Our customers are contractors who treat crops on slopes and wet fields where a tractor can't go. They need an agricultural spraying drone that a crew of two can carry, refill and move between fields.

1. Volume: 20,000 a year.
2. Payload: 20 litres of spray liquid, 20 kg.
3. Lift: with a full load, the rotors together give at least 1.5 times the take-off weight.
4. Spraying: at least 3 litres a minute, over a strip 4 m wide from 2 m above the crop. One charge must empty a full load.
5. Nozzles take standard 110° flat-fan tips with a 15 mm flange and 8 mm flats.
6. Mass ready to fly, without liquid: 32 kg at most, so that two people can lift it.
7. Size in flight: within 2.8 by 2.5 m, and 0.9 m high.
8. Transport: made ready by hand, without tools, to stand on a 1.5 m square of truck bed.
9. Turnaround: liquid and battery are both exchanged by hand, without tools, within a minute.
10. Landing: it survives a fully loaded touchdown at twice its weight, and clears 40 mm of stubble.
11. Sensing: it notices obstacles all round, holds its height above the crop, and gives the pilot a forward view.
12. Environment: pesticides, spray drift, dew and dust.
13. Factory cost: 4,000 dollars at most, battery included.
14. The maker moulds plastics and casts, cuts and machines metal. It has no carbon-fibre lay-up, and we won't buy one for this product.

# The design

**What has to be lifted**

At the brief's limits the drone takes off at 32 + 20 = 52 kg, or 510 N. One and a half times that is 765 N. Four rotors would have to give 191 N each, six 128 N, eight 96 N.

A bought outrunner with a 100 by 15 mm stator gives 132 N on an 838 mm propeller, so six are enough. Four rotors with the same total disc area need 1,026 mm propellers and about 6.2 N m each just to hover at 52 kg. This motor is rated for 4.4. Eight rotors add two motors, controllers, arms and folds, which the cost aim argues against. I take six.

My mass budget is 27.5 kg dry, so 47.5 kg full. Hovering takes 47.5 × 9.81 / 6 = 78 N a rotor, on 3.1 N m at 2,500 rpm. The peak of 132 N takes 5.2 N m of the motor's 6. There is no gearbox. Two 6001 bearings carry each shaft, and a circlip under the lower one takes the lift.

**Six circles round a tank**

The tank stands in the middle, so emptying it shifts the balance only a little fore and aft. The battery drops into a second bay behind it. On top of the tank it would have to come off for every refill.

Four motors sit at the sides, 868 mm apart fore and aft, which leaves 30 mm between propeller circles in plan. The other two sit on short arms at nose and tail. Over the blade tips that makes 2.51 by 2.21 m.

**Arms that fold past each other**

If all side arms were at one height, the folded tubes would meet, because both lie about 200 to 213 mm from the centreline. I put the rear arms 124 mm below the front ones. They fold forward first, and the front arms fold back over them with 89 mm between tubes. Sprung plastic clips hold all four. Nose and tail fold downward, and an index plunger stops them dropping when they are unlocked.

Peak thrust bends a front fold with 132 × 0.671 = 89 N m. On the hinge pin alone, that is 4.3 kN on each of two bushes 20.7 mm apart, and 0.1 mm of wear there would let the rotor droop 3 mm. So a threaded nylon sleeve screws over fork and tongue and wedges on a 5° cone that they share. It takes up the play, and eight turns by hand free it; how far creep slackens the nylon is still to be tested.

Carbon tube is ruled out by the shop. I use 7075 aluminium, 35 mm across with a 1.2 mm wall, sawn and drilled. Its weakest section is at the cross pin, 72 mm from the hinge. There, 79 N m over 884 mm³ is 89 MPa even if the tongue carries nothing, against a yield near 500. The hole's edge sees up to three times the stress, so fatigue must still be worked out. All six arms share one tongue, pin and sleeve.

**One sealed box**

The hull must take the arm moments, carry 20 kg of liquid and keep pesticide off the electronics. A riveted sheet box would need many joints and much labour at 20,000 a year. I mould two halves in 30% glass-filled nylon, with ribs from deck to belly where arms and legs pull, and bond and screw them together. The rear forks lie in the joint itself. The front forks stand on die-cast pylons, bolted through the deck to backing plates. Boards go in and out through two gasketed hatches.

**Liquid**

The tank is blown HDPE, which resists the chemicals. It hangs by its shoulders on four rubber pads, and its self-closing outlet plugs onto a coupling as it is lowered. From there the liquid passes a flow meter and a manifold to four bought diaphragm pumps, one for each boom.

The tank's handle runs from the filler's neck to a post on the far shoulder, 50 mm above the roof, so that a gloved hand closes fully round it. A bar 27 mm lower would leave only 23 mm for fingers, which is tight in gloves, and 20 kg of pesticide could slip from the hand at any refill. The filler stands higher with it, and its cap is now the highest point of the drone, 803 mm above the ground.

Each boom hangs 262 mm below its arm and carries two nozzles 275 mm apart, the outer one almost under the motor, where the downwash drives the spray down. Eight tips at 0.45 L/min give 3.6 L/min at 4 bar. A tank then lasts 20 / 3.6 = 5.6 minutes.

**Current**

Fourteen pouch cells in series give 51.8 V and 18 Ah. Hovering full takes 6,200 / 51.8 = 120 A, so a charge lasts 18 / 120 × 60 = 9 minutes at full weight. That leaves a reserve over the 5.6, and the load falls as the tank empties.

Two 16 mm² leads run from the battery socket through a side beam of the hull to a power board, which has a fuse for each arm. From there a pair of leads passes each fold on the inside of its bend, where folding slackens it, and runs down the tube to a controller under the motor. The motor seat is an aluminium extrusion whose foot cools that controller. Rubber grommets seal the hull at the folds, and the boards need lacquer, all but their sockets; it isn't in the model yet.

**Legs and eyes**

Touching down at twice the weight puts 2 × 466 = 932 N on the legs. The battery draws the centre of mass about 6.4 × 204 / 47.5 = 27 mm behind the tank's axis. The front feet stand 63 mm ahead of that axis and the rear ones 214 mm behind it, so the front pair takes two thirds, or 310 N a leg. The foot stands 92 mm out from the leg's top, so without help from the braces a front leg bends with 29 N m. At its bolt hole a 20 by 1.5 mm tube has 260 mm³, which gives about 110 MPa. I use 7075 again.

Fixed radars all round would need several modules. I use one module on a small motor with a slip ring, in a sealed drum under the tank, with a height radar on the same head. A camera looks forward from under the nose.

**Building and servicing it**

The upper motor bearing is pressed onto the shaft first, then the rotor goes into the base, where that bearing only slides. No pressing force passes through the balls. Pylons and forks go onto the frame, then the belly, pumps, legs and radar. Arms, motors and booms follow, then boards and covers, tank and battery, and propellers last. Motor and controller are soldered together on the bench and changed as one unit.

**Check against the brief**

- Volume: moulds, dies and sawn tube suit 20,000 a year; the shop's capacity is to be tested.
- Payload: to be tested by filling. I estimate about 22 litres to the filler's mouth, which leaves air over 20.
- Lift: met in short bursts on the motor's rating, 6 × 132 / 466 = 1.7 against 1.5; a thrust stand must confirm the 132 N. At that peak the battery gives about 280 A, which its slow 250 A fuse carries for some minutes.
- Spray rate: met, 3.6 L/min against 3. Strip width: to be tested.
- One charge for a full tank: 9 minutes against 5.6 on paper, or 7 with a fifth kept back; to be tested in flight.
- Standard tips: met; the cap takes the 15 mm flange in a 17.3 mm bore and the 8 mm flats in an 8.2 mm slot.
- Dry mass: met on the budget of 27.5 kg against 32; to be weighed.
- Size in flight: met, 2.51 by 2.21 m and 0.80 m high, within 2.8 by 2.5 and 0.9.
- Folded: met. The blades stick out sideways to 213 + 381 = 594 mm a side, so 1.19 m wide and about 1.25 m long, inside 1.5.
- Exchange within a minute: no tools are needed; the time is to be tested.
- Landing: on level ground the leg holds on paper, 110 MPa against 500. On one skid that doubles to 220; the nylon sockets must be worked out for it, and the whole gear is to be tested. Clearance: met, 47 mm under the radar against 40.
- Sensing: to be tested. The four legs stand in the radar's view and cast narrow shadows; if a pole can hide in one, a fixed module must cover it.
- Environment: gaskets and grommets are there, the lacquer has to be specified; to be tested.
- Cost: not costed; a priced parts list must come before tooling. Aluminium tube, six rotors instead of eight, shared hinge parts and one radar module serve it.
- No carbon fibre: met; tubes are aluminium, blades glass-filled nylon.

Some weak spots stay open. The frame still has many sharp inside corners, which need radii before the mould is cut. The tank has no baffles, so slosh must be tried in flight, and baffles added if it sways the drone. The cells are soldered, so a worn battery is changed whole.

design.py (build123d, millimetres) builds the pieces and their assembly, and ends with product, the parts list, where each made piece names the folder of its shop programs. Its other words: bodies: what moves as one, the first standing still; joins: how the copies of a body hold; joints: a tree, each at 0 in the pose drawn; stops: copies that meet at the end of a range; followers: pushed along until they touch; cables: drawn only; order: each copy with the way it comes from, and how far; show: about six seconds of the product at work; limbs: a latch, tab or flap that bends as part of its piece; carries: the load of its use; yearly: how many are made in a year; spec: the ratings, loads, sizes and flows of such a product; drives: what moves each axis; tools: tool points with their payload; balances: it walks, flies, swims or balances. Part 1 of 5:

FILE: design.py
"""Six-rotor crop sprayer with a 20 litre drop-in tank. The nose points to +y."""
import math
from collections import namedtuple

from build123d import *


YEARLY = 20000
DRAFT, PIN_DRAFT, CAST_DRAFT = 1.0, 0.6, 2.0
BARB = 0.4  # catch of a snap-in fitting
BOND = 0.15  # play on the diameter of a bonded socket
CLEAR = {3: 3.4, 4: 4.5, 5: 5.5, 6: 6.4, 2.9: 3.3, 3.5: 3.9, 4.2: 4.7}  # clearance holes
PILOT = {2.9: 2.35, 3.5: 2.85, 4.2: 3.45}  # mouths of the pilots for thread-forming screws
PITCH = {3: 0.5, 4: 0.7, 5: 0.8, 6: 1, 8: 1, 12: 1.5}
FOAM_T, FOAM_GAP, FOAM_W = 2, 1.4, 3.2  # narrow gaskets, and the gap that their stops leave them
STUD_D, STUD_INSERT_L, BAR_T, BAR_W, LUG_L, LUG_D = 6, 8, 2, 14, 24, 8  # screws, copper bars and lugs of the main supply

# Arms: hinge pins, sweep, and length from the pin to the rotor
SIDE_PIN_X = 213
FRONT_PIN_Y, FRONT_Z, FRONT_SWEEP, FRONT_ARM = 183, 590, 22, 671
REAR_PIN_Y, REAR_Z, REAR_SWEEP, REAR_ARM = -279, 466, 14, 641
END_PIN_Y, END_Z, END_ARM = 470, 506, 217  # place of the nose and tail folds
ARM_D, ARM_WALL = 35, 1.2
FOLD, REAR_FOLD = 112, 105.2

# Hinge, along the arm from its pin
HINGE_D, PIN_D, PIN_L, BUSH_D, BUSH_L = 44.8, 6, 40, 8, 6
SPIGOT_D, SPIGOT_END, FORK_BACK, FORK_TIP, FORK_BORE = 34.9, -80, -38, 30, 25
FORK_GAP, FORK_WEB, FORK_CORNER, FORK_SCREW_AT, FORK_SCREW_SEAT = 27, 14, 6.5, -49, 23
FORK_RELIEF, CABLE_GROMMET, CABLE_GROMMET_AT = (24, 3), (FORK_BORE + 1.6, 6), -62
ARM_LEADS = [(3.2, 2.5, 4.2), (-3.2, 2.5, 4.2), (0, -3.5, 3), (4.5, -3, 1.4)]  # plus, minus, signal and aerial: across, up, diameter
FORK_STOP = HINGE_D / 2 * math.tan(math.radians(FOLD / 2))
TONGUE_PLAY, TONGUE_HEEL, TONGUE_ROOT, TONGUE_END, TONGUE_NECK = 0.1, -7.5, 30.5, 78, 40.3
TONGUE_BORE, TONGUE_SLOT, TONGUE_SLOT_END, SOCKET_FLOOR, LEAD_IN = 14.5, 14, 24, 34, 0.5
PLUG_BORE, PLUG_BORE_FROM = 18, 8  # passes an XT60 plug while the arm is folded
CROSS_PIN_D, CROSS_PIN_AT = 4, 72
PIN_SEAT, DRIFT_HOLE = PIN_D - 0.03, 7
LOCK_D, LOCK_PITCH, LOCK_FROM, LOCK_TO, LOCK_TURNS = 44, 3, 32, 65, 8
SLEEVE_D, SLEEVE_MOUTH, SLEEVE_FLOOR, SLEEVE_END, SLEEVE_RIBS = 53, 15, 80, 83.5, 12
CONE_FROM, CONE_ANGLE = 14, 5
CATCH_R, CATCH_ANGLE, CATCH_SEAT, CATCH_FLAT = 11, 60, 19.8, (11, 6)  # index plunger of the nose and tail folds
CATCH_THREAD, CATCH_THREAD_L, CATCH_PIN, CATCH_TRAVEL, CATCH_HOLE, CATCH_DEPTH = 8, 6, 5, 5, 5.1, 5.5

# Motor, from the axis of the arm
SEAT_L, SEAT_RING, SEAT_TOP, SEAT_FOOT, SEAT_HALF, SEAT_WEB = 52, 39.6, 38.5, -22, 23.5, 11.4
SEAT_SLIT, SEAT_EAR, SEAT_EAR_T, SEAT_BORE, SEAT_ACCESS = 2, 32, 6, ARM_D + 0.15, 19
SEAT_SCREWS = [(x, 27) for x in (-17, 0, 17)]
RIVET_D, RIVET_AT = 4, -12
MOTOR_SCREWS = [(x, y) for x in (-18, 18) for y in (-18, 18)]
HOUSING_W, HOUSING_Z, BASE_W, BASE_TOP, BASE_WALL = 120, 29, 106, 41, 2.5
COVER_W, COVER_BOTTOM, COVER_WALL, COVER_SEAT = 88, -38, 1.8, 27
COVER_SCREWS = [(x, y) for x in (-36, 36) for y in (-36, 36)]
COVER_RIM, COVER_RIBS, COVER_RIB_Z = HOUSING_Z - FOAM_GAP, (-10, 0, 10), -32
SEAL_W, SEAL_T, SEAL_AT, SEAL_BORE = 44, 12, -58.5, ARM_D - 7
LENS_D, LENS_AT, AERIAL_HOLE, AERIAL_D, AERIAL_L, WEEP_D = 10, -24, 6.4, 9, 100, 3
PHASE_HOLE, PHASE_HOLE_D, PHASE_D, PHASE_LEADS = (41, -17), 11, 3, [(-1.3, 2.2), (2.5, 0), (-1.3, -2.2)]
CUP_DRAINS, CUP_DRAIN_D, WAVE_WASHER = 4, 4, (27.6, 23, 0.3, 1.4)
SHAFT_D, BEARING_D, BEARING_W, BEARING_RACE, BEARING_Z = 12, 28, 8, 17.1, (41, 58)  # bearing 6001
SHAFT_END, SHAFT_HEAD, SHAFT_TOP, GROOVE_D, GROOVE_W, SHAFT_PRESS = 37.5, 15, 94, 11.5, 1.1, 0.04
STATOR_D, STATOR_BORE, STATOR_Z, STATOR_H, STATOR_SLOTS, MAGNETS = 100, 70, 49, 15, 36, 42
BELL_D, YOKE_BORE, YOKE_Z, BELL_SEAT, BELL_TOP, HUB_Z, BELL_WINDOWS = 107, 104.4, 44, 69, 75, 82, 6
BELL_FOOT, BEARING_SEAT, BEARING_SLIP, WAVE_SEAT = BEARING_Z[1] + BEARING_W, BEARING_D - 0.02, BEARING_D + 0.02, BEARING_Z[1] - WAVE_WASHER[3]
HUB_SCREWS = [(x, y) for x in (-10.5, 10.5) for y in (-10.5, 10.5)]
BOARD_T, BOARD_HOLE, PAD_T = 1.6, 3.2, 0.5
ESC_SIZE, ESC_CORNER, ESC_HOLES, THERMAL_PAD = (84, 80), 34, [(0, -19.5), (0, 19.5)], (SEAT_L + 4, 2 * SEAT_HALF + 2, 2)

# Propeller, 33 x 11.5 inch. Blade rows: from the pivot, leading and trailing edge across, their heights, thickness, edge land
PIVOT_R, PIVOT_D, PIVOT_L, PLATE_T, PLATE_W, PLATE_END = 38, 6, 20, 3, 39, 14
WASHER_D, WASHER_T, ROOT_D, ROOT_T, ROOT_BUSH_D, ROOT_BUSH_L = 30, 1, 36, 9.5, 10, 9
ROOT_POCKETS, ROOT_POCKET_D, ROOT_POCKET_R, ROOT_WEB = 10, 6.3, 12.4, 3.4
# The nut seats on the bolt's shoulder, and five disc springs, each 0.3 under its free height, press with 145 N: 0.7 N m of friction
DISCS, DISC_SIZE, DISC_STACK = 5, (12.5, 6.2, 0.35), PIVOT_L - 2 * (PLATE_T + WASHER_T) - ROOT_T
BLADE_Z = HUB_Z + PLATE_T + WASHER_T + ROOT_T / 2
# The inner half is coned up, so that its pull offsets the bending by its lift
BLADE_ROWS = [(6, 16, -16, 0, 0, 5.8, 4.4), (18, 16, -17, 0.1, -0.2, 5.8, 4.4), (33, 17, -22, 1.4, -2, 5.7, 3), (56, 22, -38, 5.2, -12, 5.5, 1.6),
              (81, 26, -51, 7.6, -20, 5.2, 1.2), (111, 27, -52, 8.6, -16.2, 4.8, 1.2), (146, 26, -49, 9, -10.3, 4.2, 1.2),
              (191, 24, -45, 9.2, -4.8, 3.8, 1.2), (241, 21, -40, 9.4, -0.8, 3.3, 1.2), (291, 18, -34, 9.8, 2.4, 2.8, 1.2),
              (336, 14, -28, 10.4, 5.2, 2.4, 1.2), (364, 7, -22, 11.2, 7.9, 2, 1.2), (381, -6, -16, 11.2, 10.1, 1.5, 1.2)]
BLADE_CAMBER = 0.045  # of the chord
BLADE_SWING = (-105, 119)  # until an edge meets the hub

FRAME_Z, DECK, WALL, DECK_EDGE = REAR_Z, 68, 3, 12
DECK_Z, BELLY_Z = FRAME_Z + DECK, FRAME_Z - WALL
END_BARREL, RIB_T, RIB_DRAFT, LIP_H = 16, 2.4, 0.55, 3
FRAME_END, BULKHEAD_Y = END_PIN_Y + FORK_BACK - END_BARREL, END_PIN_Y + SPIGOT_END + 2
HULL = [(48, -FRAME_END, 30), (140, -310, 30), (183, -215, 40), (183, 190, 54), (48, FRAME_END, 30)]  # plan
TANK_BAY = [(92, -94, 12), (126, -60, 12), (126, 60, 12), (92, 94, 12)]
BATTERY_Y, BATTERY_BAY = -204, (219, 139, 13)
KEY_X, KEY_Y, KEY_PLAY = -101.5, 12, 0.7  # the rib that turns a reversed battery away
SHOULDER_ROWS = [(-98, 42, 66), (-70, 42, 64), (-42, 39, 55), (-16, 34, 41), (8, 28, 28)]  # along the arm, half width, height
BULGE_ROWS = [(-98, 42, 8), (-80, 42, 25), (-50, 40, 32), (-20, 35, 37), (8, 28, 29)]
SADDLES, SADDLE_SCREW, FOLD_WINDOW = (-76, -46), (-88, 26), (-42, 16)
WELLS, WELL_D, WELL_H = [(167, -42), (167, 85), (122, 258), (48, 378), (75, -114), (102, -330), (52, -378)], 15.5, 46
NOSE_HATCH = [(63, 111, 5), (63, 275, 20), (40, 350, 8)]
NOSE_COVER = [(78, 104, 26), (78, 280, 60), (46, 376, 30)]
NOSE_CROWN = [(0, 0), (10, 2), (19, 7), (25, 14), (28, 23)]  # height, inset
NOSE_SCREWS = [(x, y) for x in (-71, 71) for y in (134, 250)] + [(0, 366)]
TAIL_Y, TAIL_HATCH, TAIL_COVER = -328, (128, 70, 8), [(64, -43, 24), (84, -14, 24), (84, 43, 24)]
TAIL_CROWN = [(0, 0), (7, 1.5), (13, 5), (17, 11), (19, 18)]
TAIL_SCREWS = [(x, TAIL_Y) for x in (-77, 77)]
LID_WALL, BOSS_H = 2, 8
HATCH_FOAM, HATCH_GAP, HATCH_FOOT = 3, 2.1, 7.5  # the covers stand on feet, which limit the squeeze of their gaskets
POWER_Y, POWER_SIZE, POWER_T = TAIL_Y, (124, 66), 2
SPRAY_Y, SPRAY_SIZE = 158, (120, 88)
FLIGHT_Y, FLIGHT_SIZE, DAMPER_T = 246, (92, 76), 2
RADIO_Y, RADIO_SIZE, RADIO_SCREW = 326, (60, 36, 16), 35
BOARD_MARGIN, DAMPER, DAMPER_H = 5, (7, 3, DAMPER_T), 0.85 * DAMPER_T
PUMP_LEADS, METER_LEAD, RADAR_EXIT = [(94, 200), (-94, 200), (76, 200), (-76, 200)], (76, 218), (150, -25)
GROMMET_D, LEAD_D, LEAD_GRIP = 12, 4, 0.9  # each lead has a hole of its own, of this share of its diameter
DRAINS, DRAIN_D = [(0, -377), (0, 372)], 8
SOCKET_Y, SOCKET_SIZE, SOCKET_SCREW, SOCKET_SINK, SOCKET_FLANGE, SOCKET_FLANGE_T = -116, (56, 14), 38, 7, (92, 24, 3), 4
PLUG_BLADES, PLUG_PINS, PLUG_H = (-24, -17, -10, 10, 17, 24), (-4, 0, 4), 14

# Front pylons, along the arm from its pin and up from the deck
PYLON_ROWS = [(-128, 22, 16), (-116, 25, 52), (-100, 27, 73), (-76, 28, 81), (-46, 28, 82)]
PYLON_FOOT = [(-124, -42, 12), (-63, -42, 8), (-54, -33, 6), (-54, 33, 6), (-63, 42, 8), (-124, 42, 12)]
PYLON_FLANGE, PYLON_WALL, PYLON_RIB, PYLON_WAY, BACKING_T, LIMITER_D = 4.5, 2.5, -76, -99, 3, 8
DECK_RIB_X, DECK_RIB_Z, PYLON_RIB_Y, RIB_ARCH, RIB_ARCH_AT = 71, 42, 43, (24, 30), -98
PYLON_BOLTS = [(x, y) for x in (-112, -72) for y in (-34, 34)]
HOOK_Y, HOOK_W, HOOK_T, HOOK_SCREWS = -150, 24, 4.5, (136, 148)
JAW_R, JAW_T, JAW_TIP, JAW_BEAD, JAW_PRELOAD = ARM_D / 2 + 0.2, 4, 57, 5.4, 0.3
SIDE_CLIP_AT, SIDE_CLIP_SCREWS, SIDE_CLIP_HEEL = 347, (-46, -34), -53  # along the folded rear arm, and in from it
LATCH_AT, LATCH_R, LATCH_W, LATCH_T, LUG_T, LATCH_BOLT_L = (140, -200), 21, 16, 3.5, 4, 12
LATCH_TURN, LATCH_POST_D, LATCH_POST_L, DETENT_R, DETENT_GAP, DIMPLE = 90, 5, 16, 13, 0.2, (1.9, 1.1)
PLUNGER_D, PLUNGER_L, PLUNGER_BALL, PLUNGER_STROKE = 6, 14, 3.5, 1

# Landing gear
LEG_D, LEG_WALL, LEG_X, LEG_FRONT_Y, LEG_REAR_Y, LEG_SPLAY, LEG_RAKE = 20, 1.5, 163, 24, -175, 10.5, 5
LEG_START, LEG_L, LEG_BOLT_AT, LEG_SOCKET_L, LEG_SOCKET_D, LEG_FLANGE, LEG_FLANGE_BOLT = 7, 438.5, 30, 46, 27, 4, 22
LEG_INSERT_L, LEG_RIBS, COMPASS_AT, COMPASS_L = 10, (-10, 10), 330, 60
SKID_Z, SKID_FROM, SKID_TO, PAD_D, PAD_W, PAD_L = 15, -365, 215, 30, 38, 48
BRACE_Z, BRACE_L, RAIL_BOLT_X = 189, 402, 18
RAIL_W, RAIL_H, RAIL_WALL, RAIL_FROM, RAIL_TO = 60, 20, 1.5, -214, 63
RAIL_TOP = BRACE_Z - LEG_D / 2
CLAMP_WALL, CLAMP_GAP, CLAMP_SEAT, CLAMP_BOSS, CLAMP_REACH = 2.5, 0.4, 5, 9, 6.2
PEG_HOLE, PEG_L, NOZZLE_KEY = 4, 2, (4, 3)  # these clock the tubes and nozzles of the booms

# Radar, down from its top
RADAR_Y, RADAR_D, RADAR_H, RADAR_FOOT_D, RADAR_WALL = -50, 142, 112, 135, 2.5
RADAR_SPIGOT, RADAR_RIM, RADAR_BEAD, RADAR_SKIRT, RADAR_DISH = 136, 7, 14, 19, 7.5
RADAR_SCREWS = [(x, y) for x in (-20, 20) for y in (-28, 28)]
RADAR_LEAD, GLAND_D, GLAND_BOSS, RADAR_TAPPED = (44, 20), 12, 6.5, 6.5
SCAN_D, SCAN_H, SCAN_SCREWS, CARRIER_SCREWS = 46, 26, [(-12.5, 0), (12.5, 0), (0, -12.5), (0, 12.5)], [(-8, 6), (8, 6)]
SHEET_T, SHEET_R = 1.5, 2
CARRIER_W, CARRIER_FRONT, CARRIER_WEB, CARRIER_H, MODULE_SCREWS = 36, 12, -5, 73, [(-10, 0), (10, 0)]  # with the web there, the head is balanced
ANTENNA_SIZE, ANTENNA_AT, ALTIMETER_SIZE, ALTIMETER_AT = (96, 8, 56), 34, (44, 22, 9), 67.5

# Tank, from the floor
TANK_WALL, TANK_EDGE, TANK_DRAFT, TANK_BLEND = 2.4, 10, 1.2, 2
TANK_W, TANK_D, TANK_BOTTOM, TANK_CORNER = 248, 184, 236, 27
BULB_W, BULB_D, BULB_BOTTOM, BULB_TOP = 368, 188, 536, 706
HANDLE_R, HANDLE_Z = 13, 771  # leaves 50 over the roof for a gloved hand
FILLER_TOP, FILLER_TILT, FILLER_D, FILLER_PITCH, FILLER_MOUTH = (-160, 0, 769), 35, 112, 3, -5
NECK_D, NECK_FROM, NECK_TO = 104, -22, -8.5
CAP_D, CAP_H, CAP_WALL, CAP_RIBS, VENT_D = 127, 24, 3, 18, 12
OUTLET_D, OUTLET_THREAD, OUTLET_PITCH, OUTLET_TAPPED, OUTLET_Z, SUMP_Z, COUPLING_D = 42, 36, 1.5, 10, 215, 230, 14
OUTLET_NECK_D, OUTLET_NECK_TOP, OUTLET_RECESS, STUB_Z = 55, 228.5, 47, OUTLET_Z + OUTLET_TAPPED
OUTLET_FLOOR = STUB_Z - 0.5  # room under the stub for the weld's flash
CHANNEL_W, CHANNEL_FLANK, CHANNEL_DEPTH, CHANNEL_TOP = 80, 25, 7, 500  # the panels of a full tank bulge inside these channels
SUCTION_D, SUCTION_BARB, SUCTION_CLAMP = 14, 11, (15.6, 7)
GASKET_T, GASKET_SQUEEZE, FILLER_GASKET, OUTLET_GASKET = 2.5, 0.4, (109.6, 96), (44, OUTLET_THREAD)
TANK_FEET, TANK_FOOT = [(x, y) for x in (-89, 89) for y in (-54, 54)], (40, 26, 34)
TANK_PADS = [(x, y) for x in (-148, 148) for y in (-45, 45)]
GAUGE_AT, GAUGE_L, GAUGE_SCREW = (-11, -114), 170, 20

# Battery, from the deck
CASE_SIZE, CASE_BOTTOM, CASE_WALL, KEYWAY_W = (216, 136, 12), -194, 2.2, 6
HEAD = [(116, -75, 12), (116, 105, 12)]
HEAD_H, LID_TOP, GRIP_SIZE, GRIP_FLOOR, HANDLE_SCREW = 20, 34, (116, 76, 16), 8, 68
LID_SCREWS = [(x, y) for x in (-107, 107) for y in (-66, 96)]
CELL_SIZE, CELLS, TAB_X, TAB_SIZE, TAB_FOLD = (190, 8, 150), 14, 60, (30, 1, 10), 5
TAB_TOP, END_CELL_Y = CASE_BOTTOM + CASE_WALL + CELL_SIZE[2] + TAB_SIZE[2], (CELLS - 1) * CELL_SIZE[1] / 2
LINK_SIZE, LINK_T, TERMINAL_X, TERMINAL_Y, FUSE_PITCH = (36, 13), 1, 30, 50, 51
PLUG_STUD = FUSE_PITCH - TERMINAL_X
CELL_PAD, CELL_PAD_T, CELL_PAD_Z = (180, 140, 3), 10, -115  # they leave the stack 8% to swell
GUARD_SIZE, GUARD_EARS, GUARD_SCREWS, THERMISTOR_AT = (194, 128, 8), (226, 96, 3), [(x, y) for x in (-109.5, 109.5) for y in (-40, 40)], (-20, -4)
GUIDES, GUIDE_PLAY, PLUG_SEAT = (35, 70), 0.5, 9
SINK_AT, SINK_SIZE, SINK_PAD_T = (20, 0), (66, 26, 4), 2
BMS_SIZE, BMS_Z, BMS_STUD_Y, BUTTON_AT, BUTTON_D = (150, 72), -5, 28, (88, -40), 12
BUMPER_L, BUMPER_T = 24, 3

# Pumps and spray booms
TRAY_W, TRAY_FROM, TRAY_TO, TRAY_Z, TRAY_FLANGE = 264, 112, 192, 350, 22
TRAY_SCREWS = [(x, y) for x in (-145, 145) for y in (126, 178)]
PUMP_X, PUMP_Y, PUMP_AXIS, PUMP_SCREW, PUMP_PORT = (93, -93, 31, -31), 160, 25, 23, 54
MANIFOLD_Y, MANIFOLD_Z, MANIFOLD_SCREW = 135, 306, 62
DOCK_BARB_L, METER_L, METER_SEAL = 32, 42, (20.6, 13.7, 2)  # a bonded seal for G1/4
CAMERA_Y, CAMERA_SCREW, DOCK_SCREW, DOCK_Z = 296, 24, 22, RAIL_TOP + 0.5
BOOM_D, BOOM_WALL, ROD_AT, BOOM_DROP = 22, 0.8, -95, 262
NOZZLE_AT, NOZZLE_PITCH, NOZZLE_REACH, BARB_Z, BARB_L = -3, 275, 20, 19.5, 28
NOZZLE_D, BAYONET_D, BAYONET_Z, BAYONET_TURN, BAYONET_HOOK, BAYONET_RAMP = 17.2, 3.6, -14, 45, 0.3, 15
TIP_FLANGE, TIP_D, TIP_FLATS = 15, 12.3, 8  # ISO 8169 spray tips
NOZZLE_NECK, NOZZLE_END, TIP_SEAT, WING_SPAN = -7.5, -17.7, -23.6, 34
NOZZLE_GASKET, HOSE_D, TEE_STUD, TEE_OUT, TEE_LUG = (16.5, 10.2, 3), 8, 20, 25, -11
BARB_D, FERRULE_D, FERRULE_W = 7, 9.6, 6
POD_AT, POD_SIZE, POD_H, POD_LEAD = -160, (70, 40, 8), 39, 6
CLIP_AT, CLIP_FROM_MOTOR, CLIP_W, CLIP_EYE = 162, 215, 8, 24.5

# Sockets on the boards, each from its board's middle
ESC_POWER, ESC_PHASES, ESC_SIGNAL, ESC_POD = (33.5, -13), [(33, y) for y in (1, 10, 19)], (7, -33), (-7, -33)
ESC_CANS = [(x, 31) for x in (-20, -6.7, 6.7, 20)]
POWER_ARMS, POWER_IN, POLE = [(14, 25), (-36, 25), (14, -25), (-36, -25), (-11, 25), (-11, -25)], [(38, 8), (38, -8)], 3.6
POWER_SPRAY, POWER_FLIGHT, SMALL_POLE = (-54, 17), (-54, -17), 2.5
SPRAY_IN, SPRAY_PUMPS, SPRAY_LINK = (-42, -37), [(44, 37), (-44, 37), (20, 37), (-20, 37)], (0, 38)
SPRAY_RADAR, SPRAY_METER, SPRAY_GAUGE = (42, -37), (26, -37), (10, -37)
FLIGHT_ARMS, FLIGHT_LINK, FLIGHT_RADIO = [(37, 6), (-37, 6), (37, -8), (-37, -8), (20, 31), (-37, -21)], (0, -31), (-20, 31)
FLIGHT_COMPASSES, FLIGHT_BATTERY, FLIGHT_IN = [(37, 20), (-37, 20)], (37, -21), (-24, -32)
BMS_STUDS, BMS_SCREWS = [(-TERMINAL_X, -BMS_STUD_Y), (-PLUG_STUD, BMS_STUD_Y)], [(32, -31), (32, 31)]
BMS_BUTTON, BMS_SENSE, BMS_HEAT, BMS_CAN = (-66, -28), (69, 0), (69, 22), (65, 30)

UP, DOWN = Vector(0, 0, 1), Vector(0, 0, -1)
X, Y = Vector(1, 0, 0), Vector(0, 1, 0)
ORIGIN = [(0, 0)]
FOOTED = (Align.CENTER, Align.CENTER, Align.MIN)
CUT = Mode.SUBTRACT
FLIP = Rot(180, 0, 0)

# Each arm: the side that faces out when it is folded, its level frame at the pin, its hinge frame (z along the pin, y the way it folds), and its motor and rotor frames
Arm = namedtuple("Arm", "name length hand outer level hinge motor rotor")


def arm(name, pin, heading, length, pin_way, hand, blades):
    level = Pos(pin) * Rot(0, 0, heading)
    motor = level * Pos(length, 0, 0)
    return Arm(name, length, hand, -pin_way.Z, level, Location(Plane(pin, Plane(level).x_dir, pin_way)), motor, motor * Rot(0, 0, blades - heading))


# The four side rotors turn as on a quadcopter, diagonal pairs alike, and so steer in yaw without roll or pitch; nose and tail cancel each other
ARMS = [arm("front right", (SIDE_PIN_X, FRONT_PIN_Y, FRONT_Z), FRONT_SWEEP, FRONT_ARM, DOWN, 1, -44),
        arm("front left", (-SIDE_PIN_X, FRONT_PIN_Y, FRONT_Z), 180 - FRONT_SWEEP, FRONT_ARM, UP, -1, -38),
        arm("rear right", (SIDE_PIN_X, REAR_PIN_Y, REAR_Z), -REAR_SWEEP, REAR_ARM, UP, -1, -78),
        arm("rear left", (-SIDE_PIN_X, REAR_PIN_Y, REAR_Z), 180 + REAR_SWEEP, REAR_ARM, DOWN, 1, -13),
        arm("nose", (0, END_PIN_Y, END_Z), 90, END_ARM, -X, 1, 60),
        arm("tail", (0, -END_PIN_Y, END_Z), -90, END_ARM, X, -1, 0)]
FRONT_ARMS, REAR_ARMS, END_ARMS, SIDE_ARMS = ARMS[:2], ARMS[2:4], ARMS[4:], ARMS[:4]
SHOULDERS = [Pos(0, 0, -FRAME_Z) * a.level for a in REAR_ARMS]
PYLONS = [a.level * Pos(0, 0, DECK_Z - FRONT_Z) for a in FRONT_ARMS]

STOWED = [Plane(a.level * Rot(0, 0, -a.outer * REAR_FOLD) * Pos(SIDE_CLIP_AT, 0, 0)) for a in REAR_ARMS]
SIDE_CLIPS = [Location(Plane(p.origin, p.y_dir * a.outer, p.x_dir * a.outer)) for p, a in zip(STOWED, REAR_ARMS)]

# Each leg: its top, the way down it, and its side
Leg = namedtuple("Leg", "top way side fore")
LEGS = [Leg(Vector(side * LEG_X, y, BELLY_Z), Vector(side * math.tan(math.radians(LEG_SPLAY)), fore * math.tan(math.radians(LEG_RAKE)), -1).normalized(), side, fore)
        for y, fore in ((LEG_FRONT_Y, 1), (LEG_REAR_Y, -1)) for side in (1, -1)]
LEG_TILT, BRACE_SLANT, SKID_SLANT = LEGS[0].way.get_angle(DOWN), 90 - LEGS[0].way.get_angle(X), 90 - LEGS[0].way.get_angle(Y)
LEG_PLACES = [Location(Plane(g.top, g.way.cross(g.way.cross(UP)) * -1, -g.way)) for g in LEGS]
LEG_FLANGE_PLACE = Rot(0, LEG_TILT, 0)
LEG_BOLTS = [p * LEG_FLANGE_PLACE * Pos(0, y, 0) for p in LEG_PLACES for y in (-LEG_FLANGE_BOLT, LEG_FLANGE_BOLT)]


def on_leg(leg, z):
    return leg.top + leg.way * ((z - leg.top.Z) / leg.way.Z)


BRACE_Y = [on_leg(g, BRACE_Z).Y for g in LEGS[::2]]
RAIL_BOLTS = [(x, y) for y in BRACE_Y for x in (-RAIL_BOLT_X, RAIL_BOLT_X)]


# ---------------------------------------------------------------- sketches and features that many pieces share

def lean(height, angle=DRAFT):
    return abs(height) * math.tan(math.radians(angle))


def minor(d, pitch):
    """The radius that an inside thread is bored to."""
    return round(d - 1.0825 * pitch, 2) / 2


def spot(place, x=0, y=0, z=0):
    return (place * Pos(x, y, z)).position


def plan(points):
    return [(p.X, p.Y) for p in points]


def at(points, z):
    return [(x, y, z) for x, y in points]


def pair(x, y=0):
    return [(-x, y), (x, y)]


def both_sides(right):
    return right + [(-x, *rest) for x, *rest in reversed(right) if x]


def oblong(w, h, r=0, x=0, y=0):
    return [(x + i * w / 2, y + j * h / 2, r) for i, j in ((1, -1), (1, 1), (-1, 1), (-1, -1))]


def octagon(flats, r):
    reach = flats / 2 / math.cos(math.pi / 8)
    return [(reach * math.cos(k * math.pi / 8), reach * math.sin(k * math.pi / 8), r) for k in range(1, 16, 2)]


def corner_holes(size, y=0):
    return [c[:2] for c in oblong(size[0] - 2 * BOARD_MARGIN, size[1] - 2 * BOARD_MARGIN, y=y)]


def outline(corners, inset=0, on=Plane.XY):
    """A face from corners (x, y, radius), anticlockwise, drawn in by inset."""
    points, turns = [Vector(c[0], c[1]) for c in corners], []
    for k, (p, c) in enumerate(zip(points, corners)):
        a, b = (p - points[k - 1]).normalized(), (points[(k + 1) % len(points)] - p).normalized()
        bend = math.atan2(a.cross(b).Z, a.dot(b))
        inward, half = UP.cross(a + b).normalized(), abs(bend) / 2
        p = p + inward * (inset / math.cos(half))
        r = max(c[2] - math.copysign(1, bend) * inset, 0.5) if len(c) > 2 and c[2] else 0
        turns.append((p - a * r * math.tan(half), p + inward * math.copysign(r / math.cos(half) - r, bend), p + b * r * math.tan(half), r))
    edges = []
    for turn, following in zip(turns, turns[1:] + turns[:1]):
        edges += [Edge.make_three_point_arc(*turn[:3])] if turn[3] else []
        edges.append(Edge.make_line(turn[2], following[0]))
    return on * Face(Wire(edges))


def tiers(corners, rows, on=Plane.XY, mode=Mode.ADD, ruled=True):
    """A loft through one outline at rows of (height, inset)."""
    return loft([outline(corners, inset, on.offset(z)) for z, inset in rows], ruled=ruled, mode=mode)


def slab(corners, start, end, on=Plane.XY, mode=Mode.ADD):
    return extrude(outline(corners, on=on.offset(start)), end - start, dir=on.z_dir, mode=mode)


def turned(profile, on=Plane.XY, mode=Mode.ADD):
    """A revolve of (radius, height[, corner radius]) about the normal of a plane."""
    return revolve(outline(profile, on=Plane(on.origin, on.x_dir, -on.y_dir)), Axis(on.origin, on.z_dir), mode=mode)


def pegs(places, d, length, way=UP, draft=0.0, mode=Mode.ADD):
    """Bosses that start with diameter d and narrow by the draft."""
    with Locations(*[Plane(p, z_dir=way) for p in places]):
        if draft:
            return Cone(d / 2, d / 2 - lean(length, draft), length, align=FOOTED, mode=mode)
        return Cylinder(d / 2, length, align=FOOTED, mode=mode)


def holes(places, d, depth, way=DOWN, draft=0.0):
    pegs(places, d, depth, way, draft, CUT)


def blind_taps(places, d, depth, way=DOWN):
    holes(places, d, depth + 2 * PITCH[d], way)
    holes(places, d - PITCH[d], depth + 4 * PITCH[d], way)


def arch(x, half, high, foot):
    """A full, rounded section across x that stands on z = foot and leans in by the draft."""
    shoulder = half - lean(high, 2.5)
    point = lambda y, z: Vector(x - lean(1, 1.5) * z * math.copysign(1, high), y, z)
    sides = [Edge.make_bezier(point(s * half, foot), point(s * shoulder, 0.8 * high), point(s * 0.8 * shoulder, high), point(0, high)) for s in (1, -1)]
    return Face(Wire([*sides, Edge.make_line(point(-half, foot), point(half, foot))]))


def hood(rows, wall=0, side=1):
    """A flowing body through arches (x, half width, height), above or below z = 0; with a wall, the room inside it."""
    sections = []
    for k, (x, half, high) in enumerate(rows):
        before, after = rows[max(k - 1, 0)], rows[min(k + 1, len(rows) - 1)]
        slope = math.atan2(after[2] - before[2], after[0] - before[0])
        shift = -wall if k == len(rows) - 1 else wall if k == 0 else wall * math.sin(slope)
        sections.append(arch(x + shift, half - wall, side * (high - wall * math.cos(slope)), -side * bool(wall)).outer_wire())
    return Solid.make_loft(sections)


def ring(outer, bore, height):
    with BuildPart() as piece:
        with BuildSketch():
            Circle(outer / 2)
            Circle(bore / 2, mode=CUT)
        extrude(amount=height)
    return piece.part


def tube(d, wall, start, end, drilled=()):
    """A tube along x, with cross holes (x, way in, diameter, depth)."""
    with BuildPart() as piece:
        with BuildSketch(Plane.YZ.offset(start)):
            Circle(d / 2)
            Circle(d / 2 - wall, mode=CUT)
        extrude(amount=end - start)
        for x, way, size, depth in drilled:
            holes([X * x - way * (d / 2)], size, depth, way)
    return piece.part


def board(size, places, corner=3, wires=(), wire_d=CLEAR[STUD_D], thick=BOARD_T):
    with BuildPart() as piece:
        with BuildSketch():
            RectangleRounded(*size, corner)
            with Locations(*places):
                Circle(BOARD_HOLE / 2, mode=CUT)
        extrude(amount=thick)
        if wires:
            holes(at(wires, thick), wire_d, thick)
    return piece.part


# ---------------------------------------------------------------- arm folds

def on_cone(x):
    """The sleeve wedges on a cone that fork and tongue share, and so takes the play out of the fold."""
    return LOCK_D / 2 + 0.1 + lean(TONGUE_ROOT - x, CONE_ANGLE), x


CONE_BACK = [(HINGE_D / 2, CONE_FROM - 3), on_cone(CONE_FROM)]
FORK_PROFILE = [(SPIGOT_D / 2 - 0.8, SPIGOT_END), (SPIGOT_D / 2, SPIGOT_END + 0.8), (SPIGOT_D / 2, FORK_BACK), (HINGE_D / 2, FORK_BACK), *CONE_BACK, on_cone(FORK_TIP)]
TONGUE_PROFILE = [(HINGE_D / 2 - 4, TONGUE_HEEL), (HINGE_D / 2, TONGUE_HEEL + 4), *CONE_BACK, on_cone(TONGUE_ROOT - 0.5), (LOCK_D / 2, TONGUE_ROOT),
                  (LOCK_D / 2, LOCK_TO - 2), (TONGUE_NECK / 2, LOCK_TO), (TONGUE_NECK / 2, TONGUE_END - 0.5), (TONGUE_NECK / 2 - 0.5, TONGUE_END)]
SOCKET_R = (ARM_D + BOND) / 2
TONGUE_SOCKET = [(SOCKET_R + 0.5, TONGUE_END), (SOCKET_R, TONGUE_END - 0.5), (SOCKET_R, SOCKET_FLOOR - 0.5), (PLUG_BORE / 2, SOCKET_FLOOR - 0.5)]
CATCH_HOLES = plan(X.rotate(Axis.Z, CATCH_ANGLE - turn) * CATCH_R for turn in (0, FOLD))  # open and folded


def countersinks(places, d, way=DOWN):
    holes(places, d + 2 * LEAD_IN, LEAD_IN, way, 45)


def make_hinge_fork():
    with BuildPart() as fork:
        turned([(FORK_BORE / 2, SPIGOT_END), *FORK_PROFILE, (FORK_BORE / 2, FORK_TIP)], Plane.YZ)
        # the pocket's floor stops the open arm, its back edge the folded one
        slab(oblong(4 * FORK_TIP, FORK_GAP, FORK_CORNER, 2 * FORK_TIP - FORK_STOP), -HINGE_D, FORK_WEB, Plane.XZ, CUT)
        slab(oblong(FORK_TIP, FORK_TIP, 0, FORK_RELIEF[0] + FORK_TIP / 2, FORK_RELIEF[1] + FORK_TIP / 2), -HINGE_D, HINGE_D, mode=CUT)  # the tongue's shoulder swings past
        holes([(0, 0, HINGE_D / 2)], PIN_SEAT, HINGE_D)
        holes([(FORK_SCREW_AT, 0, HINGE_D / 2)], 4, HINGE_D)
    return fork.part


def make_end_fork():
    """The fork of the nose and tail arms, which fold downward: an index plunger holds each of them open and folded."""
    (x, y), (flat, corner) = CATCH_HOLES[0], CATCH_FLAT
    with BuildPart() as fork:
        add(make_hinge_fork())
        slab(oblong(flat + 2 * corner, HINGE_D, corner, x, CATCH_SEAT + HINGE_D / 2), -HINGE_D, HINGE_D, Plane.XZ, CUT)
        holes([(x, y, CATCH_SEAT)], CATCH_THREAD, CATCH_SEAT)
    return fork.part


def make_index_plunger():
    with BuildPart() as body:
        with BuildSketch():
            RegularPolygon(5, 6, major_radius=False, rotation=30)
        extrude(amount=5)
        pegs([(0, 0, 0)], CATCH_THREAD, CATCH_THREAD_L, DOWN)
        holes([(0, 0, 5)], CATCH_PIN + 0.06, 5 + CATCH_THREAD_L)
    return body.part


def make_index_pin():
    tip, r = -CATCH_THREAD_L - CATCH_TRAVEL, CATCH_PIN / 2
    return spindle((0, tip), (r - 0.4, tip), (r, tip + 0.4), (r, 5), (5.5, 5), (5.5, 11), (9, 15), (9, 19, 2), (0, 19))


def make_hinge_tongue():
    thick, back = FORK_GAP - TONGUE_PLAY, FORK_WEB - TONGUE_PLAY / 2
    with BuildPart() as tongue:
        turned([(TONGUE_BORE / 2, TONGUE_HEEL), *TONGUE_PROFILE, *TONGUE_SOCKET, (PLUG_BORE / 2, PLUG_BORE_FROM), (TONGUE_BORE / 2, PLUG_BORE_FROM)], Plane.YZ)
        with BuildSketch(Plane.YZ.offset(TONGUE_HEEL)):
            Circle(LOCK_D)
            with Locations((LOCK_D - back, 0)):
                Rectangle(2 * LOCK_D, thick, mode=CUT)
        extrude(amount=TONGUE_ROOT - TONGUE_HEEL, mode=CUT)
        slab([(TONGUE_HEEL, -back), (0, -back), (TONGUE_HEEL, -back - TONGUE_HEEL)], -thick, thick, mode=CUT)  # the heel swings clear of the web
        slab(oblong(LOCK_D, TONGUE_SLOT, 0, LOCK_D / 2), TONGUE_HEEL, TONGUE_SLOT_END, Plane.YZ, CUT)  # the leads pass inside the bend
        holes([(0, 0, thick)], BUSH_D, 2 * thick)
        for way in (UP, DOWN):  # lead-ins for the bushes, and for the heel as it enters the fork
            cheek, bevel = -way.Z * thick / 2, 2 * LEAD_IN
            countersinks([(0, 0, cheek)], BUSH_D, way)
            slab([(TONGUE_HEEL, cheek), (TONGUE_HEEL + bevel, cheek), (TONGUE_HEEL, cheek + way.Z * bevel)], -LOCK_D, LOCK_D, Plane.XZ, CUT)
        for x, y in CATCH_HOLES:
            turned([(0, 0), (CATCH_HOLE / 2, 0), (CATCH_HOLE / 2, -CATCH_DEPTH), (0, -CATCH_DEPTH - 0.3 * CATCH_HOLE)], Plane((x, y, thick / 2)), CUT)
        holes([(CROSS_PIN_AT, 0, LOCK_D / 2)], CROSS_PIN_D, LOCK_D)
    return tongue.part


SLEEVE_BORE = [(on_cone(SLEEVE_MOUTH)[0] + LEAD_IN, SLEEVE_MOUTH), on_cone(SLEEVE_MOUTH + 1), on_cone(TONGUE_ROOT), (on_cone(TONGUE_ROOT)[0], LOCK_FROM),
               (minor(LOCK_D, LOCK_PITCH), LOCK_FROM), (minor(LOCK_D, LOCK_PITCH), SLEEVE_FLOOR)]


def make_lock_sleeve(stock=0.0):
    """With stock: the moulding before it is bored. Its thread is cut, not moulded"""
    outer, neck, lip = SLEEVE_D / 2, minor(LOCK_D, LOCK_PITCH), ARM_D / 2 + 0.3
    grip = LOCK_TO + 2 - SLEEVE_MOUTH
    bore = ([(r - stock - lean(z - (LOCK_FROM if r == neck else SLEEVE_MOUTH), PIN_DRAFT), z) for r, z in SLEEVE_BORE] if stock else
            [*SLEEVE_BORE[:4], (LOCK_D / 2, LOCK_FROM), (LOCK_D / 2, LOCK_TO + 2), (neck, LOCK_TO + 2), SLEEVE_BORE[-1]])
    with BuildPart() as sleeve:
        turned([(0, SLEEVE_MOUTH), (outer + 0.8, SLEEVE_MOUTH), (outer + 0.75, SLEEVE_MOUTH + 3), (outer, SLEEVE_MOUTH + 4),
                (outer - lean(grip, PIN_DRAFT), LOCK_TO + 3), (neck + 2.2, SLEEVE_FLOOR + 1), (neck, SLEEVE_END), (0, SLEEVE_END)])
        pegs([spot(p, z=SLEEVE_MOUTH + 1) for p in PolarLocations(outer - 1.8, SLEEVE_RIBS)], 5, grip - 2, UP, PIN_DRAFT)
        turned([(0, SLEEVE_MOUTH), *bore, (lip, SLEEVE_FLOOR), (lip - 0.05, SLEEVE_END), (0, SLEEVE_END)], mode=CUT)
    return sleeve.part


def arm_tube_sizes(length):
    drilled = [(CROSS_PIN_AT, DOWN if length > END_ARM else Y, CROSS_PIN_D, ARM_D), (length + RIVET_AT, Y, RIVET_D + 0.1, 5)]
    drilled += [(length + POD_AT, DOWN, POD_LEAD, 5), (length + ROD_AT, Y, PEG_HOLE, ARM_D)] if length > END_ARM else []
    return ARM_D, ARM_WALL, SOCKET_FLOOR, length + SEAT_L / 2, drilled


def make_front_arm_tube():
    return tube(*arm_tube_sizes(FRONT_ARM))


def make_rear_arm_tube():
    return tube(*arm_tube_sizes(REAR_ARM))


def make_short_arm_tube():
    return tube(*arm_tube_sizes(END_ARM))


def make_hose_clip():
    with BuildPart() as clip:
        for way in (UP, DOWN):
            pegs([(0, 0, 0)], ARM_D + 4.4, CLIP_W / 2, way, DRAFT)
            pegs([(CLIP_EYE, 0, 0)], HOSE_D + 5, CLIP_W / 2, way, DRAFT)
        for way in (UP, DOWN):
            holes([(0, 0, 0)], ARM_D + BOND, CLIP_W / 2, way, -PIN_DRAFT)
            countersinks([way * (CLIP_W / 2)], ARM_D + BOND, -way)
            holes([(CLIP_EYE, 0, 0)], HOSE_D + 0.8, CLIP_W / 2, way, -3)
    return clip.part


def make_arm_pod():
    with BuildPart() as pod:
        tiers(oblong(*POD_SIZE), [(1, 0), (POD_H, lean(POD_H, 1.5))])
        fillet(pod.edges().group_by(Axis.Z)[-1], 4)
        tiers(oblong(*POD_SIZE), [(1, LID_WALL), (POD_H - LID_WALL - 1.2, LID_WALL + lean(POD_H, 1.4)), (POD_H - LID_WALL, 2 * LID_WALL)], mode=CUT)
        holes([(-POD_SIZE[0], 0, 0)], ARM_D + 0.1, 2 * POD_SIZE[0], X)
    return pod.part


# ---------------------------------------------------------------- motors and propellers

def seat_section():
    with BuildSketch() as section:
        Circle(SEAT_RING / 2)
        web = [(SEAT_WEB, 12), (SEAT_WEB + 2.6, 12), (SEAT_WEB + 2.6, SEAT_TOP - 6, 1.5), (SEAT_HALF, SEAT_TOP - 6, 1), (SEAT_HALF, SEAT_TOP, 1), (SEAT_WEB, SEAT_TOP, 1)]
        add([outline(web), outline(both_sides(web)[len(web):])])
        add(outline(oblong(2 * SEAT_HALF, 4, 1, y=SEAT_FOOT + 2)))  # the foot cools the speed controller
        add(outline(oblong(22, 5, y=SEAT_FOOT + 5)))
        add(outline(oblong(SEAT_EAR / 2, 2 * SEAT_EAR_T + SEAT_SLIT, 1, 0.75 * SEAT_EAR)))
        Circle(SEAT_BORE / 2, mode=CUT)
    return section.sketch


def make_motor_seat():
    with BuildPart() as seat:
        extrude(Plane.YZ * seat_section(), SEAT_L / 2, both=True)
        slab(oblong(2 * SEAT_L, SEAT_EAR, y=0.75 * SEAT_EAR), -SEAT_SLIT / 2, SEAT_SLIT / 2, mode=CUT)
        holes(at(MOTOR_SCREWS, SEAT_TOP), 4, 8)
        holes(at(SEAT_SCREWS, 0), 4, 8, UP)
        holes(at(SEAT_SCREWS, 0), CLEAR[4], 8)
        holes(at(ESC_HOLES, SEAT_FOOT), 3, 5, UP)
        holes([(RIVET_AT, -SEAT_RING / 2, 0)], RIVET_D + 0.1, 5, Y)
        holes([(0, 0, SEAT_FOOT)], SEAT_ACCESS, SEAT_TOP - SEAT_FOOT, UP)  # the press's anvil and the circlip pliers reach the shaft through here
        countersinks([(-SEAT_L / 2, 0, 0)], SEAT_BORE, X)
    return seat.part


CUP_DRAIN_PLACES = [Pos(0, 0, BASE_TOP + CUP_DRAIN_D / 2 + 0.2) * place for place in PolarLocations(STATOR_BORE / 2 + 2, CUP_DRAINS)]


def make_motor_base(stock=0.0):
    """With stock: the casting before it is turned and tapped."""
    rim, top, seat = octagon(HOUSING_W, 22), STATOR_Z + STATOR_H, (STATOR_BORE - 0.04) / 2
    slope, bore, slip = (HOUSING_W - BASE_W) / 2, BEARING_SEAT / 2, BEARING_SLIP / 2
    with BuildPart() as base:
        tiers(rim, [(HOUSING_Z, 0), (HOUSING_Z + 2.5, 0), (BASE_TOP, slope)])
        tiers(rim, [(HOUSING_Z, BASE_WALL), (HOUSING_Z + 2, BASE_WALL + 0.2), (SEAT_TOP, slope + 1)], mode=CUT)
        pegs(at(COVER_SCREWS, SEAT_TOP + 0.2), 7.6, SEAT_TOP + 0.2 - HOUSING_Z, DOWN, CAST_DRAFT)
        turned([(seat - 2.8, BASE_TOP), (seat + 1.8, BASE_TOP), (seat + 1.5, STATOR_Z + stock), (seat + 1.8 * stock, STATOR_Z + stock),
                (seat + stock, top - 0.6), (seat - 0.6 + stock, top), (seat - 2, top)])  # carries the stator
        pegs([(0, 0, BASE_TOP)], BEARING_D + 7.4, BELL_FOOT - 0.5 - BASE_TOP, UP, CAST_DRAFT)
        lower, upper = BEARING_Z[0] + BEARING_W - stock, WAVE_SEAT + stock  # the upper bearing slides, and a wave washer preloads the pair
        turned([(0, SEAT_TOP), (bore + 0.5, SEAT_TOP), (bore - 0.6 * stock, SEAT_TOP + 0.5 + 0.6 * stock), (bore - 1.6 * stock, lower), (bore - 2 - stock, lower),
                (bore - 2 - 1.8 * stock, upper), (slip - 1.6 * stock, upper), (slip - 0.8 * stock, BELL_FOOT - 1), (slip + 0.5 - stock, BELL_FOOT - 0.5), (0, BELL_FOOT - 0.5)], mode=CUT)
        holes(at([PHASE_HOLE], BASE_TOP), PHASE_HOLE_D, BASE_WALL, DOWN, -CAST_DRAFT)
        if not stock:
            holes(at(MOTOR_SCREWS, BASE_TOP), CLEAR[4], BASE_WALL)
            holes(at(COVER_SCREWS, BASE_TOP), 3, BASE_TOP - HOUSING_Z)
            for drain in CUP_DRAIN_PLACES:  # what falls through the bell runs out again
                holes([drain.position], CUP_DRAIN_D, 7, -Plane(drain).x_dir)
    return base.part


def make_motor_bell(stock=0.0):
    """With stock: the casting before it is turned and tapped."""
    rim, spigot, under = BELL_D / 2 + stock, (YOKE_BORE - 0.04) / 2, BELL_TOP - 2.5
    window = [(22, -6, 3), (42, -17, 4), (42, 17, 4), (22, 6, 3)]
    with BuildPart() as bell:
        turned([(0, BELL_FOOT - stock), (8.2, BELL_FOOT - stock), (8.2, BELL_FOOT + 1), (9, under), (45.5, under), (49.5, BELL_SEAT + 1), (50, BELL_FOOT + 0.5),
                (spigot - 0.4 + stock, BELL_FOOT + 0.5), (spigot + stock, BELL_FOOT + 0.9), (spigot + 1.2 * stock, BELL_SEAT - stock), (rim, BELL_SEAT - stock),
                (rim - 0.2 * stock, BELL_SEAT + 2.5 - 0.4 * stock), (46.5, BELL_TOP), (9.8, BELL_TOP), (9.5, HUB_Z), (0, HUB_Z)])
        pegs(at(HUB_SCREWS, BELL_TOP), 8.4, HUB_Z - BELL_TOP, UP, CAST_DRAFT)
        for turn in (45, 135):
            tiers(oblong(30, 3.5), [(BELL_TOP, 0), (HUB_Z - 1, 0.3)], Plane.XY.rotated((0, 0, turn)))
        for k in range(BELL_WINDOWS):
            tiers(window, [(under - 0.2, 0), (BELL_TOP, 0.15)], Plane.XY.rotated((0, 0, k * 360 / BELL_WINDOWS)), CUT)
        holes([(0, 0, BELL_FOOT - stock)], SHAFT_D - 1.6 * stock, HUB_Z - BELL_FOOT + stock, UP, CAST_DRAFT if stock else 0)
        if not stock:
            holes(at(HUB_SCREWS, HUB_Z), 4, HUB_Z - under)
    return bell.part


SHAFT_PROFILE = [(SHAFT_D / 2 - 0.5, SHAFT_END), (SHAFT_D / 2, SHAFT_END + 0.8), (SHAFT_D / 2, BELL_FOOT + 0.5), ((SHAFT_D + SHAFT_PRESS) / 2, BELL_FOOT + 1.5),
                 ((SHAFT_D + SHAFT_PRESS) / 2, HUB_Z), (SHAFT_HEAD / 2, HUB_Z), (SHAFT_HEAD / 2, SHAFT_TOP)]
SHAFT_GROOVES = [BEARING_Z[0] - GROOVE_W, HUB_Z - GROOVE_W]  # for a DIN 471 circlip, and a relief under the head


def make_motor_shaft():
    with BuildPart() as shaft:
        turned([(0, SHAFT_END), *SHAFT_PROFILE, (0, SHAFT_TOP)])  # the head centres the propeller
        for z in SHAFT_GROOVES:
            turned(oblong(2, GROOVE_W, 0, GROOVE_D / 2 + 1, z + GROOVE_W / 2), mode=CUT)
    return shaft.part


SEAL_OUTLINE = both_sides([(SEAL_W / 2 - 0.5, -SEAL_W / 2, 20), (SEAL_W / 2 + 1, COVER_RIM)])

COVER_GASKET = (octagon(HOUSING_W, 22), FOAM_T, [], [octagon(HOUSING_W - 2 * FOAM_W, 22 - FOAM_W)])


def make_motor_cover():
    rim, taper = octagon(HOUSING_W, 22), (HOUSING_W - COVER_W) / 2
    floor, height = COVER_BOTTOM + COVER_WALL, HOUSING_Z - COVER_BOTTOM
    with BuildPart() as cover:
        tiers(rim, [(COVER_BOTTOM, taper), (COVER_RIM - 1, 0.05), (COVER_RIM, 0)])
        fillet(cover.edges().group_by(Axis.Z)[0], 3)
        for y in COVER_RIBS:  # they run out under the rim
            loft([outline(oblong(2.4, wide, 0.5, x, y), on=Plane.XY.offset(z))
                  for x, z, wide in ((COVER_W / 2 + 2.4, COVER_RIB_Z, 1.4), (HOUSING_W / 2 - 1.4, COVER_RIM - 1, 2.7))], ruled=True)
        with BuildPart(mode=CUT):
            tiers(rim, [(floor, taper + COVER_WALL - 0.2), (COVER_RIM - 1, COVER_WALL + 0.1), (COVER_RIM, COVER_WALL)])
            holes(at(COVER_SCREWS, HOUSING_Z), 7.4 + 2 * COVER_WALL, height, DOWN, -DRAFT)
        pegs(at(COVER_SCREWS, COVER_RIM), 7.4 + 2 * COVER_WALL, FOAM_GAP, UP, DRAFT)  # these limit the squeeze of the gasket
        holes(at(COVER_SCREWS, COVER_SEAT), 7.4, height, DOWN, -DRAFT)
        holes(at(COVER_SCREWS, HOUSING_Z), CLEAR[3], 3)
        slab(SEAL_OUTLINE, -HOUSING_W, -40, Plane.YZ, CUT)
        holes([(0, 0, floor)], AERIAL_HOLE, COVER_WALL)
        holes([(LENS_AT, 0, floor)], LENS_D, COVER_WALL)
        holes([(0, LENS_AT, floor)], WEEP_D, COVER_WALL)
    return cover.part


def make_cover_gasket():
    return plate(*COVER_GASKET)


def make_arm_seal():
    """Foam, stretched over the tube and stuck under the cover's gasket."""
    with BuildPart() as seal:
        slab(SEAL_OUTLINE, 0, SEAL_T)
        holes([(0, 0, SEAL_T)], SEAL_BORE, SEAL_T)
    return seal.part


def make_thermal_pad():
    with BuildPart() as pad:
        slab(oblong(*THERMAL_PAD), 0, PAD_T)
        holes(at(ESC_HOLES, PAD_T), CLEAR[3], PAD_T)
    return pad.part


def make_esc_board():
    return board(ESC_SIZE, ESC_HOLES, ESC_CORNER, ESC_PHASES, 3)


PLATE_OUTLINE = both_sides([(16, -PLATE_W / 2, 20), (PIVOT_R + PLATE_END, -PLATE_END + 1, 12), (PIVOT_R + PLATE_END, PLATE_END - 1, 12), (16, PLATE_W / 2, 20)])
PLATE_HOLES = [(pair(PIVOT_R), PIVOT_D + 0.1), (HUB_SCREWS, CLEAR[4]), (ORIGIN, SHAFT_HEAD + 0.2)]
TOP_PLATE_HOLES = [PLATE_HOLES[0], (HUB_SCREWS, 7.6)]  # the heads of the hub screws pass through


def plate(corners, thickness, punched=(), openings=()):
    with BuildPart() as piece:
        slab(corners, 0, thickness)
        for opening in openings:
            slab(opening, 0, thickness, mode=CUT)
        for places, size in punched:
            holes(at(places, thickness), size, thickness)
    return piece.part


def make_hub_plate():
    return plate(PLATE_OUTLINE, PLATE_T, PLATE_HOLES)


def make_hub_top_plate():
    return plate(PLATE_OUTLINE, PLATE_T, TOP_PLATE_HOLES)


def make_blade_washer():
    return ring(WASHER_D, PIVOT_D + 0.2, WASHER_T)


def make_blade_spring():
    """The discs of one pivot, drawn as one stack at its fitted height"""
    (outer, inner, thick), pitch = DISC_SIZE, DISC_STACK / DISCS
    with BuildPart() as stack:
        add(ring(outer, inner, DISC_STACK))
        for k in range(DISCS + 1):
            mouth, root = (outer / 2, inner / 2 + 0.4) if k % 2 else (inner / 2, outer / 2 - 0.4)
            turned([(root, k * pitch), (mouth, (k - 1) * pitch + thick), (mouth, (k + 1) * pitch - thick)], mode=CUT)
    return stack.part


def bearing_ring(seat, race):
    middle = BEARING_W / 2
    return spindle((seat / 2, 0), (race / 2, 0), (race / 2, middle - 2), (race / 2 - 1.2, middle), (race / 2, middle + 2), (race / 2, BEARING_W), (seat / 2, BEARING_W))


def make_wave_washer():
    outer, inner, thick, high = WAVE_WASHER
    rims = [Edge.make_spline([X.rotate(Axis.Z, a) * (d / 2) + UP * ((high - thick) * math.cos(math.radians(1.5 * a)) ** 2) for a in range(0, 360, 10)], periodic=True)
            for d in (inner, outer)]
    with BuildPart() as washer:
        extrude(Face.make_surface_from_curves(*rims), thick, dir=UP)
    return washer.part


def blade_line(row, side=0):
    """The control points of a section's upper face (side 1), lower face (-1) or camber line."""
    x, lead, trail, lead_z, trail_z, thick, land = row
    camber = BLADE_CAMBER * (lead - trail) * min((x - BLADE_ROWS[0][0]) / 75, 1)
    return [Vector(x, lead + (trail - lead) * t, lead_z + (trail_z - lead_z) * t + camber * rise + side * (land + (thick - land) * rise) / 2)
            for t, rise in ((0, 0), (0.08, 1.45), (0.55, 1.2), (1, 0))]


def aerofoil(row):
    """A cambered section across x, with a small land at each edge."""
    upper, lower = blade_line(row, 1), blade_line(row, -1)
    return Face(Wire([Edge.make_bezier(*upper), Edge.make_line(upper[-1], lower[-1]), Edge.make_bezier(*lower[::-1]), Edge.make_line(lower[0], upper[0])]))


def make_blade_ccw():
    with BuildPart() as blade:
        loft([aerofoil(row) for row in BLADE_ROWS])
        turned([(0, -ROOT_T / 2), (ROOT_D / 2 - 0.1, -ROOT_T / 2), (ROOT_D / 2, 0), (ROOT_D / 2 - 0.1, ROOT_T / 2), (0, ROOT_T / 2)])
        holes([(0, 0, ROOT_T / 2)], ROOT_BUSH_D, ROOT_T)
        for way in (UP, DOWN):  # cored out under the washers, to spokes
            holes([place.position + way * (ROOT_WEB / 2) for place in PolarLocations(ROOT_POCKET_R, ROOT_POCKETS)], ROOT_POCKET_D, ROOT_T, way, -DRAFT)
    return blade.part


def make_blade_cw():
    with BuildPart() as blade:
        mirror(make_blade_ccw(), Plane.XZ)
    return blade.part


def make_stator():
    with BuildPart() as stator:
        with BuildSketch(Plane.XY.offset(STATOR_Z)):
            Circle(STATOR_D / 2)
            Circle(STATOR_BORE / 2, mode=CUT)
            with PolarLocations(STATOR_D / 2 - 5, STATOR_SLOTS, 180 / STATOR_SLOTS):
                Rectangle(12, 1, mode=CUT)
        extrude(amount=STATOR_H)
        with Locations((0, 0, STATOR_Z + STATOR_H / 2)), PolarLocations(STATOR_D / 2 - 6.5, STATOR_SLOTS):
            Box(9, 5.4, STATOR_H + 7)  # coils
    return stator.part


def make_magnet_ring():
    with BuildPart() as rotor:
        turned([(YOKE_BORE / 2, YOKE_Z), (BELL_D / 2, YOKE_Z), (BELL_D / 2, BELL_SEAT), (YOKE_BORE / 2, BELL_SEAT)])
        with Locations((0, 0, STATOR_Z + STATOR_H / 2)), PolarLocations(STATOR_D / 2 + 1.5, MAGNETS):
            Box(2, 6.4, STATOR_H)
    return rotor.part


EXTERNAL_CIRCLIP_T = 1  # ring thickness
EXTERNAL_CIRCLIP_LUG = 3.3  # height of the lugs, across the ring
EXTERNAL_CIRCLIP_B = 1.8  # ring's width opposite the gap
EXTERNAL_CIRCLIP_HOLE = 1.7  # plier holes
EXTERNAL_CIRCLIP_WIDE = 3.4  # width of a lug, along the ring
EXTERNAL_CIRCLIP_GROOVE = 11.5  # groove diameter
EXTERNAL_CIRCLIP_GAP = 3.3  # gap between the lugs, fitted


def make_external_circlip_ring():
    inner = EXTERNAL_CIRCLIP_GROOVE / 2  # it sits on the groove's floor
    across = EXTERNAL_CIRCLIP_GAP / 2 + EXTERNAL_CIRCLIP_WIDE / 2  # from the middle to a plier hole
    with BuildPart() as ring:
        with BuildSketch() as flat:
            with Locations((0, 0.2 * EXTERNAL_CIRCLIP_B)):
                Circle(inner + 0.8 * EXTERNAL_CIRCLIP_B)  # off centre: the ring thins towards its lugs
            with Locations((-across, -0.6 * inner), (across, -0.6 * inner)):
                Rectangle(EXTERNAL_CIRCLIP_WIDE, inner + EXTERNAL_CIRCLIP_LUG, align=(Align.CENTER, Align.MAX))
            Circle(inner + EXTERNAL_CIRCLIP_LUG, mode=Mode.INTERSECT)
            Circle(inner, mode=Mode.SUBTRACT)
            Rectangle(EXTERNAL_CIRCLIP_GAP, inner + 2 * EXTERNAL_CIRCLIP_LUG, align=(Align.CENTER, Align.MAX), mode=Mode.SUBTRACT)
            fillet(flat.vertices(), 0.15 * EXTERNAL_CIRCLIP_B)
            down = math.sqrt((inner + EXTERNAL_CIRCLIP_LUG - EXTERNAL_CIRCLIP_HOLE) ** 2 - across**2)
            with Locations((-across, -down), (across, -down)):
                Circle(EXTERNAL_CIRCLIP_HOLE / 2, mode=Mode.SUBTRACT)  # for the pliers
        extrude(amount=EXTERNAL_CIRCLIP_T)
    return ring.part


def spindle(*profile):
    """A bought part that is round all over."""
    with BuildPart() as piece:
        turned(list(profile))
    return piece.part


def barbed(d, wall, end):
    """The stem of a fitting that snaps into a wall, from its shoulder on z = 0."""
    side = math.copysign(1, end)
    return [(d / 2, 0), (d / 2, side * wall), (d / 2 + BARB, side * wall), (d / 2 - 0.3, side * (wall + 2)), (d / 2 - 0.3, end)]


def make_lamp_lens():
    return spindle((0, -2), (LENS_D / 2, -2), (LENS_D / 2 + 1.5, 0), *barbed(LENS_D, COVER_WALL, 4), (0, 4))


def make_aerial():
    return spindle((0, -AERIAL_L), (AERIAL_D / 2 - 0.5, -AERIAL_L, 3), (AERIAL_D / 2, -14), (6, -12), (6, 0), *barbed(AERIAL_HOLE, COVER_WALL, 4), (0, 4))


# ---------------------------------------------------------------- tee clamps of the booms and the landing gear

Tee = namedtuple("Tee", "run_d run_l branch_d branch_l slant ears peg_at")
BOOM_TEE = Tee(ARM_D, 52, BOOM_D, 52, 0, (-14, 14), 38)
BAR_TEE = Tee(BOOM_D, 34, BOOM_D, 36, 0, (), 26)
BRACE_TEE = Tee(LEG_D, 40, LEG_D, 42, BRACE_SLANT, (0,), None)
SKID_TEE = Tee(LEG_D, 52, LEG_D, 40, SKID_SLANT, (), None)
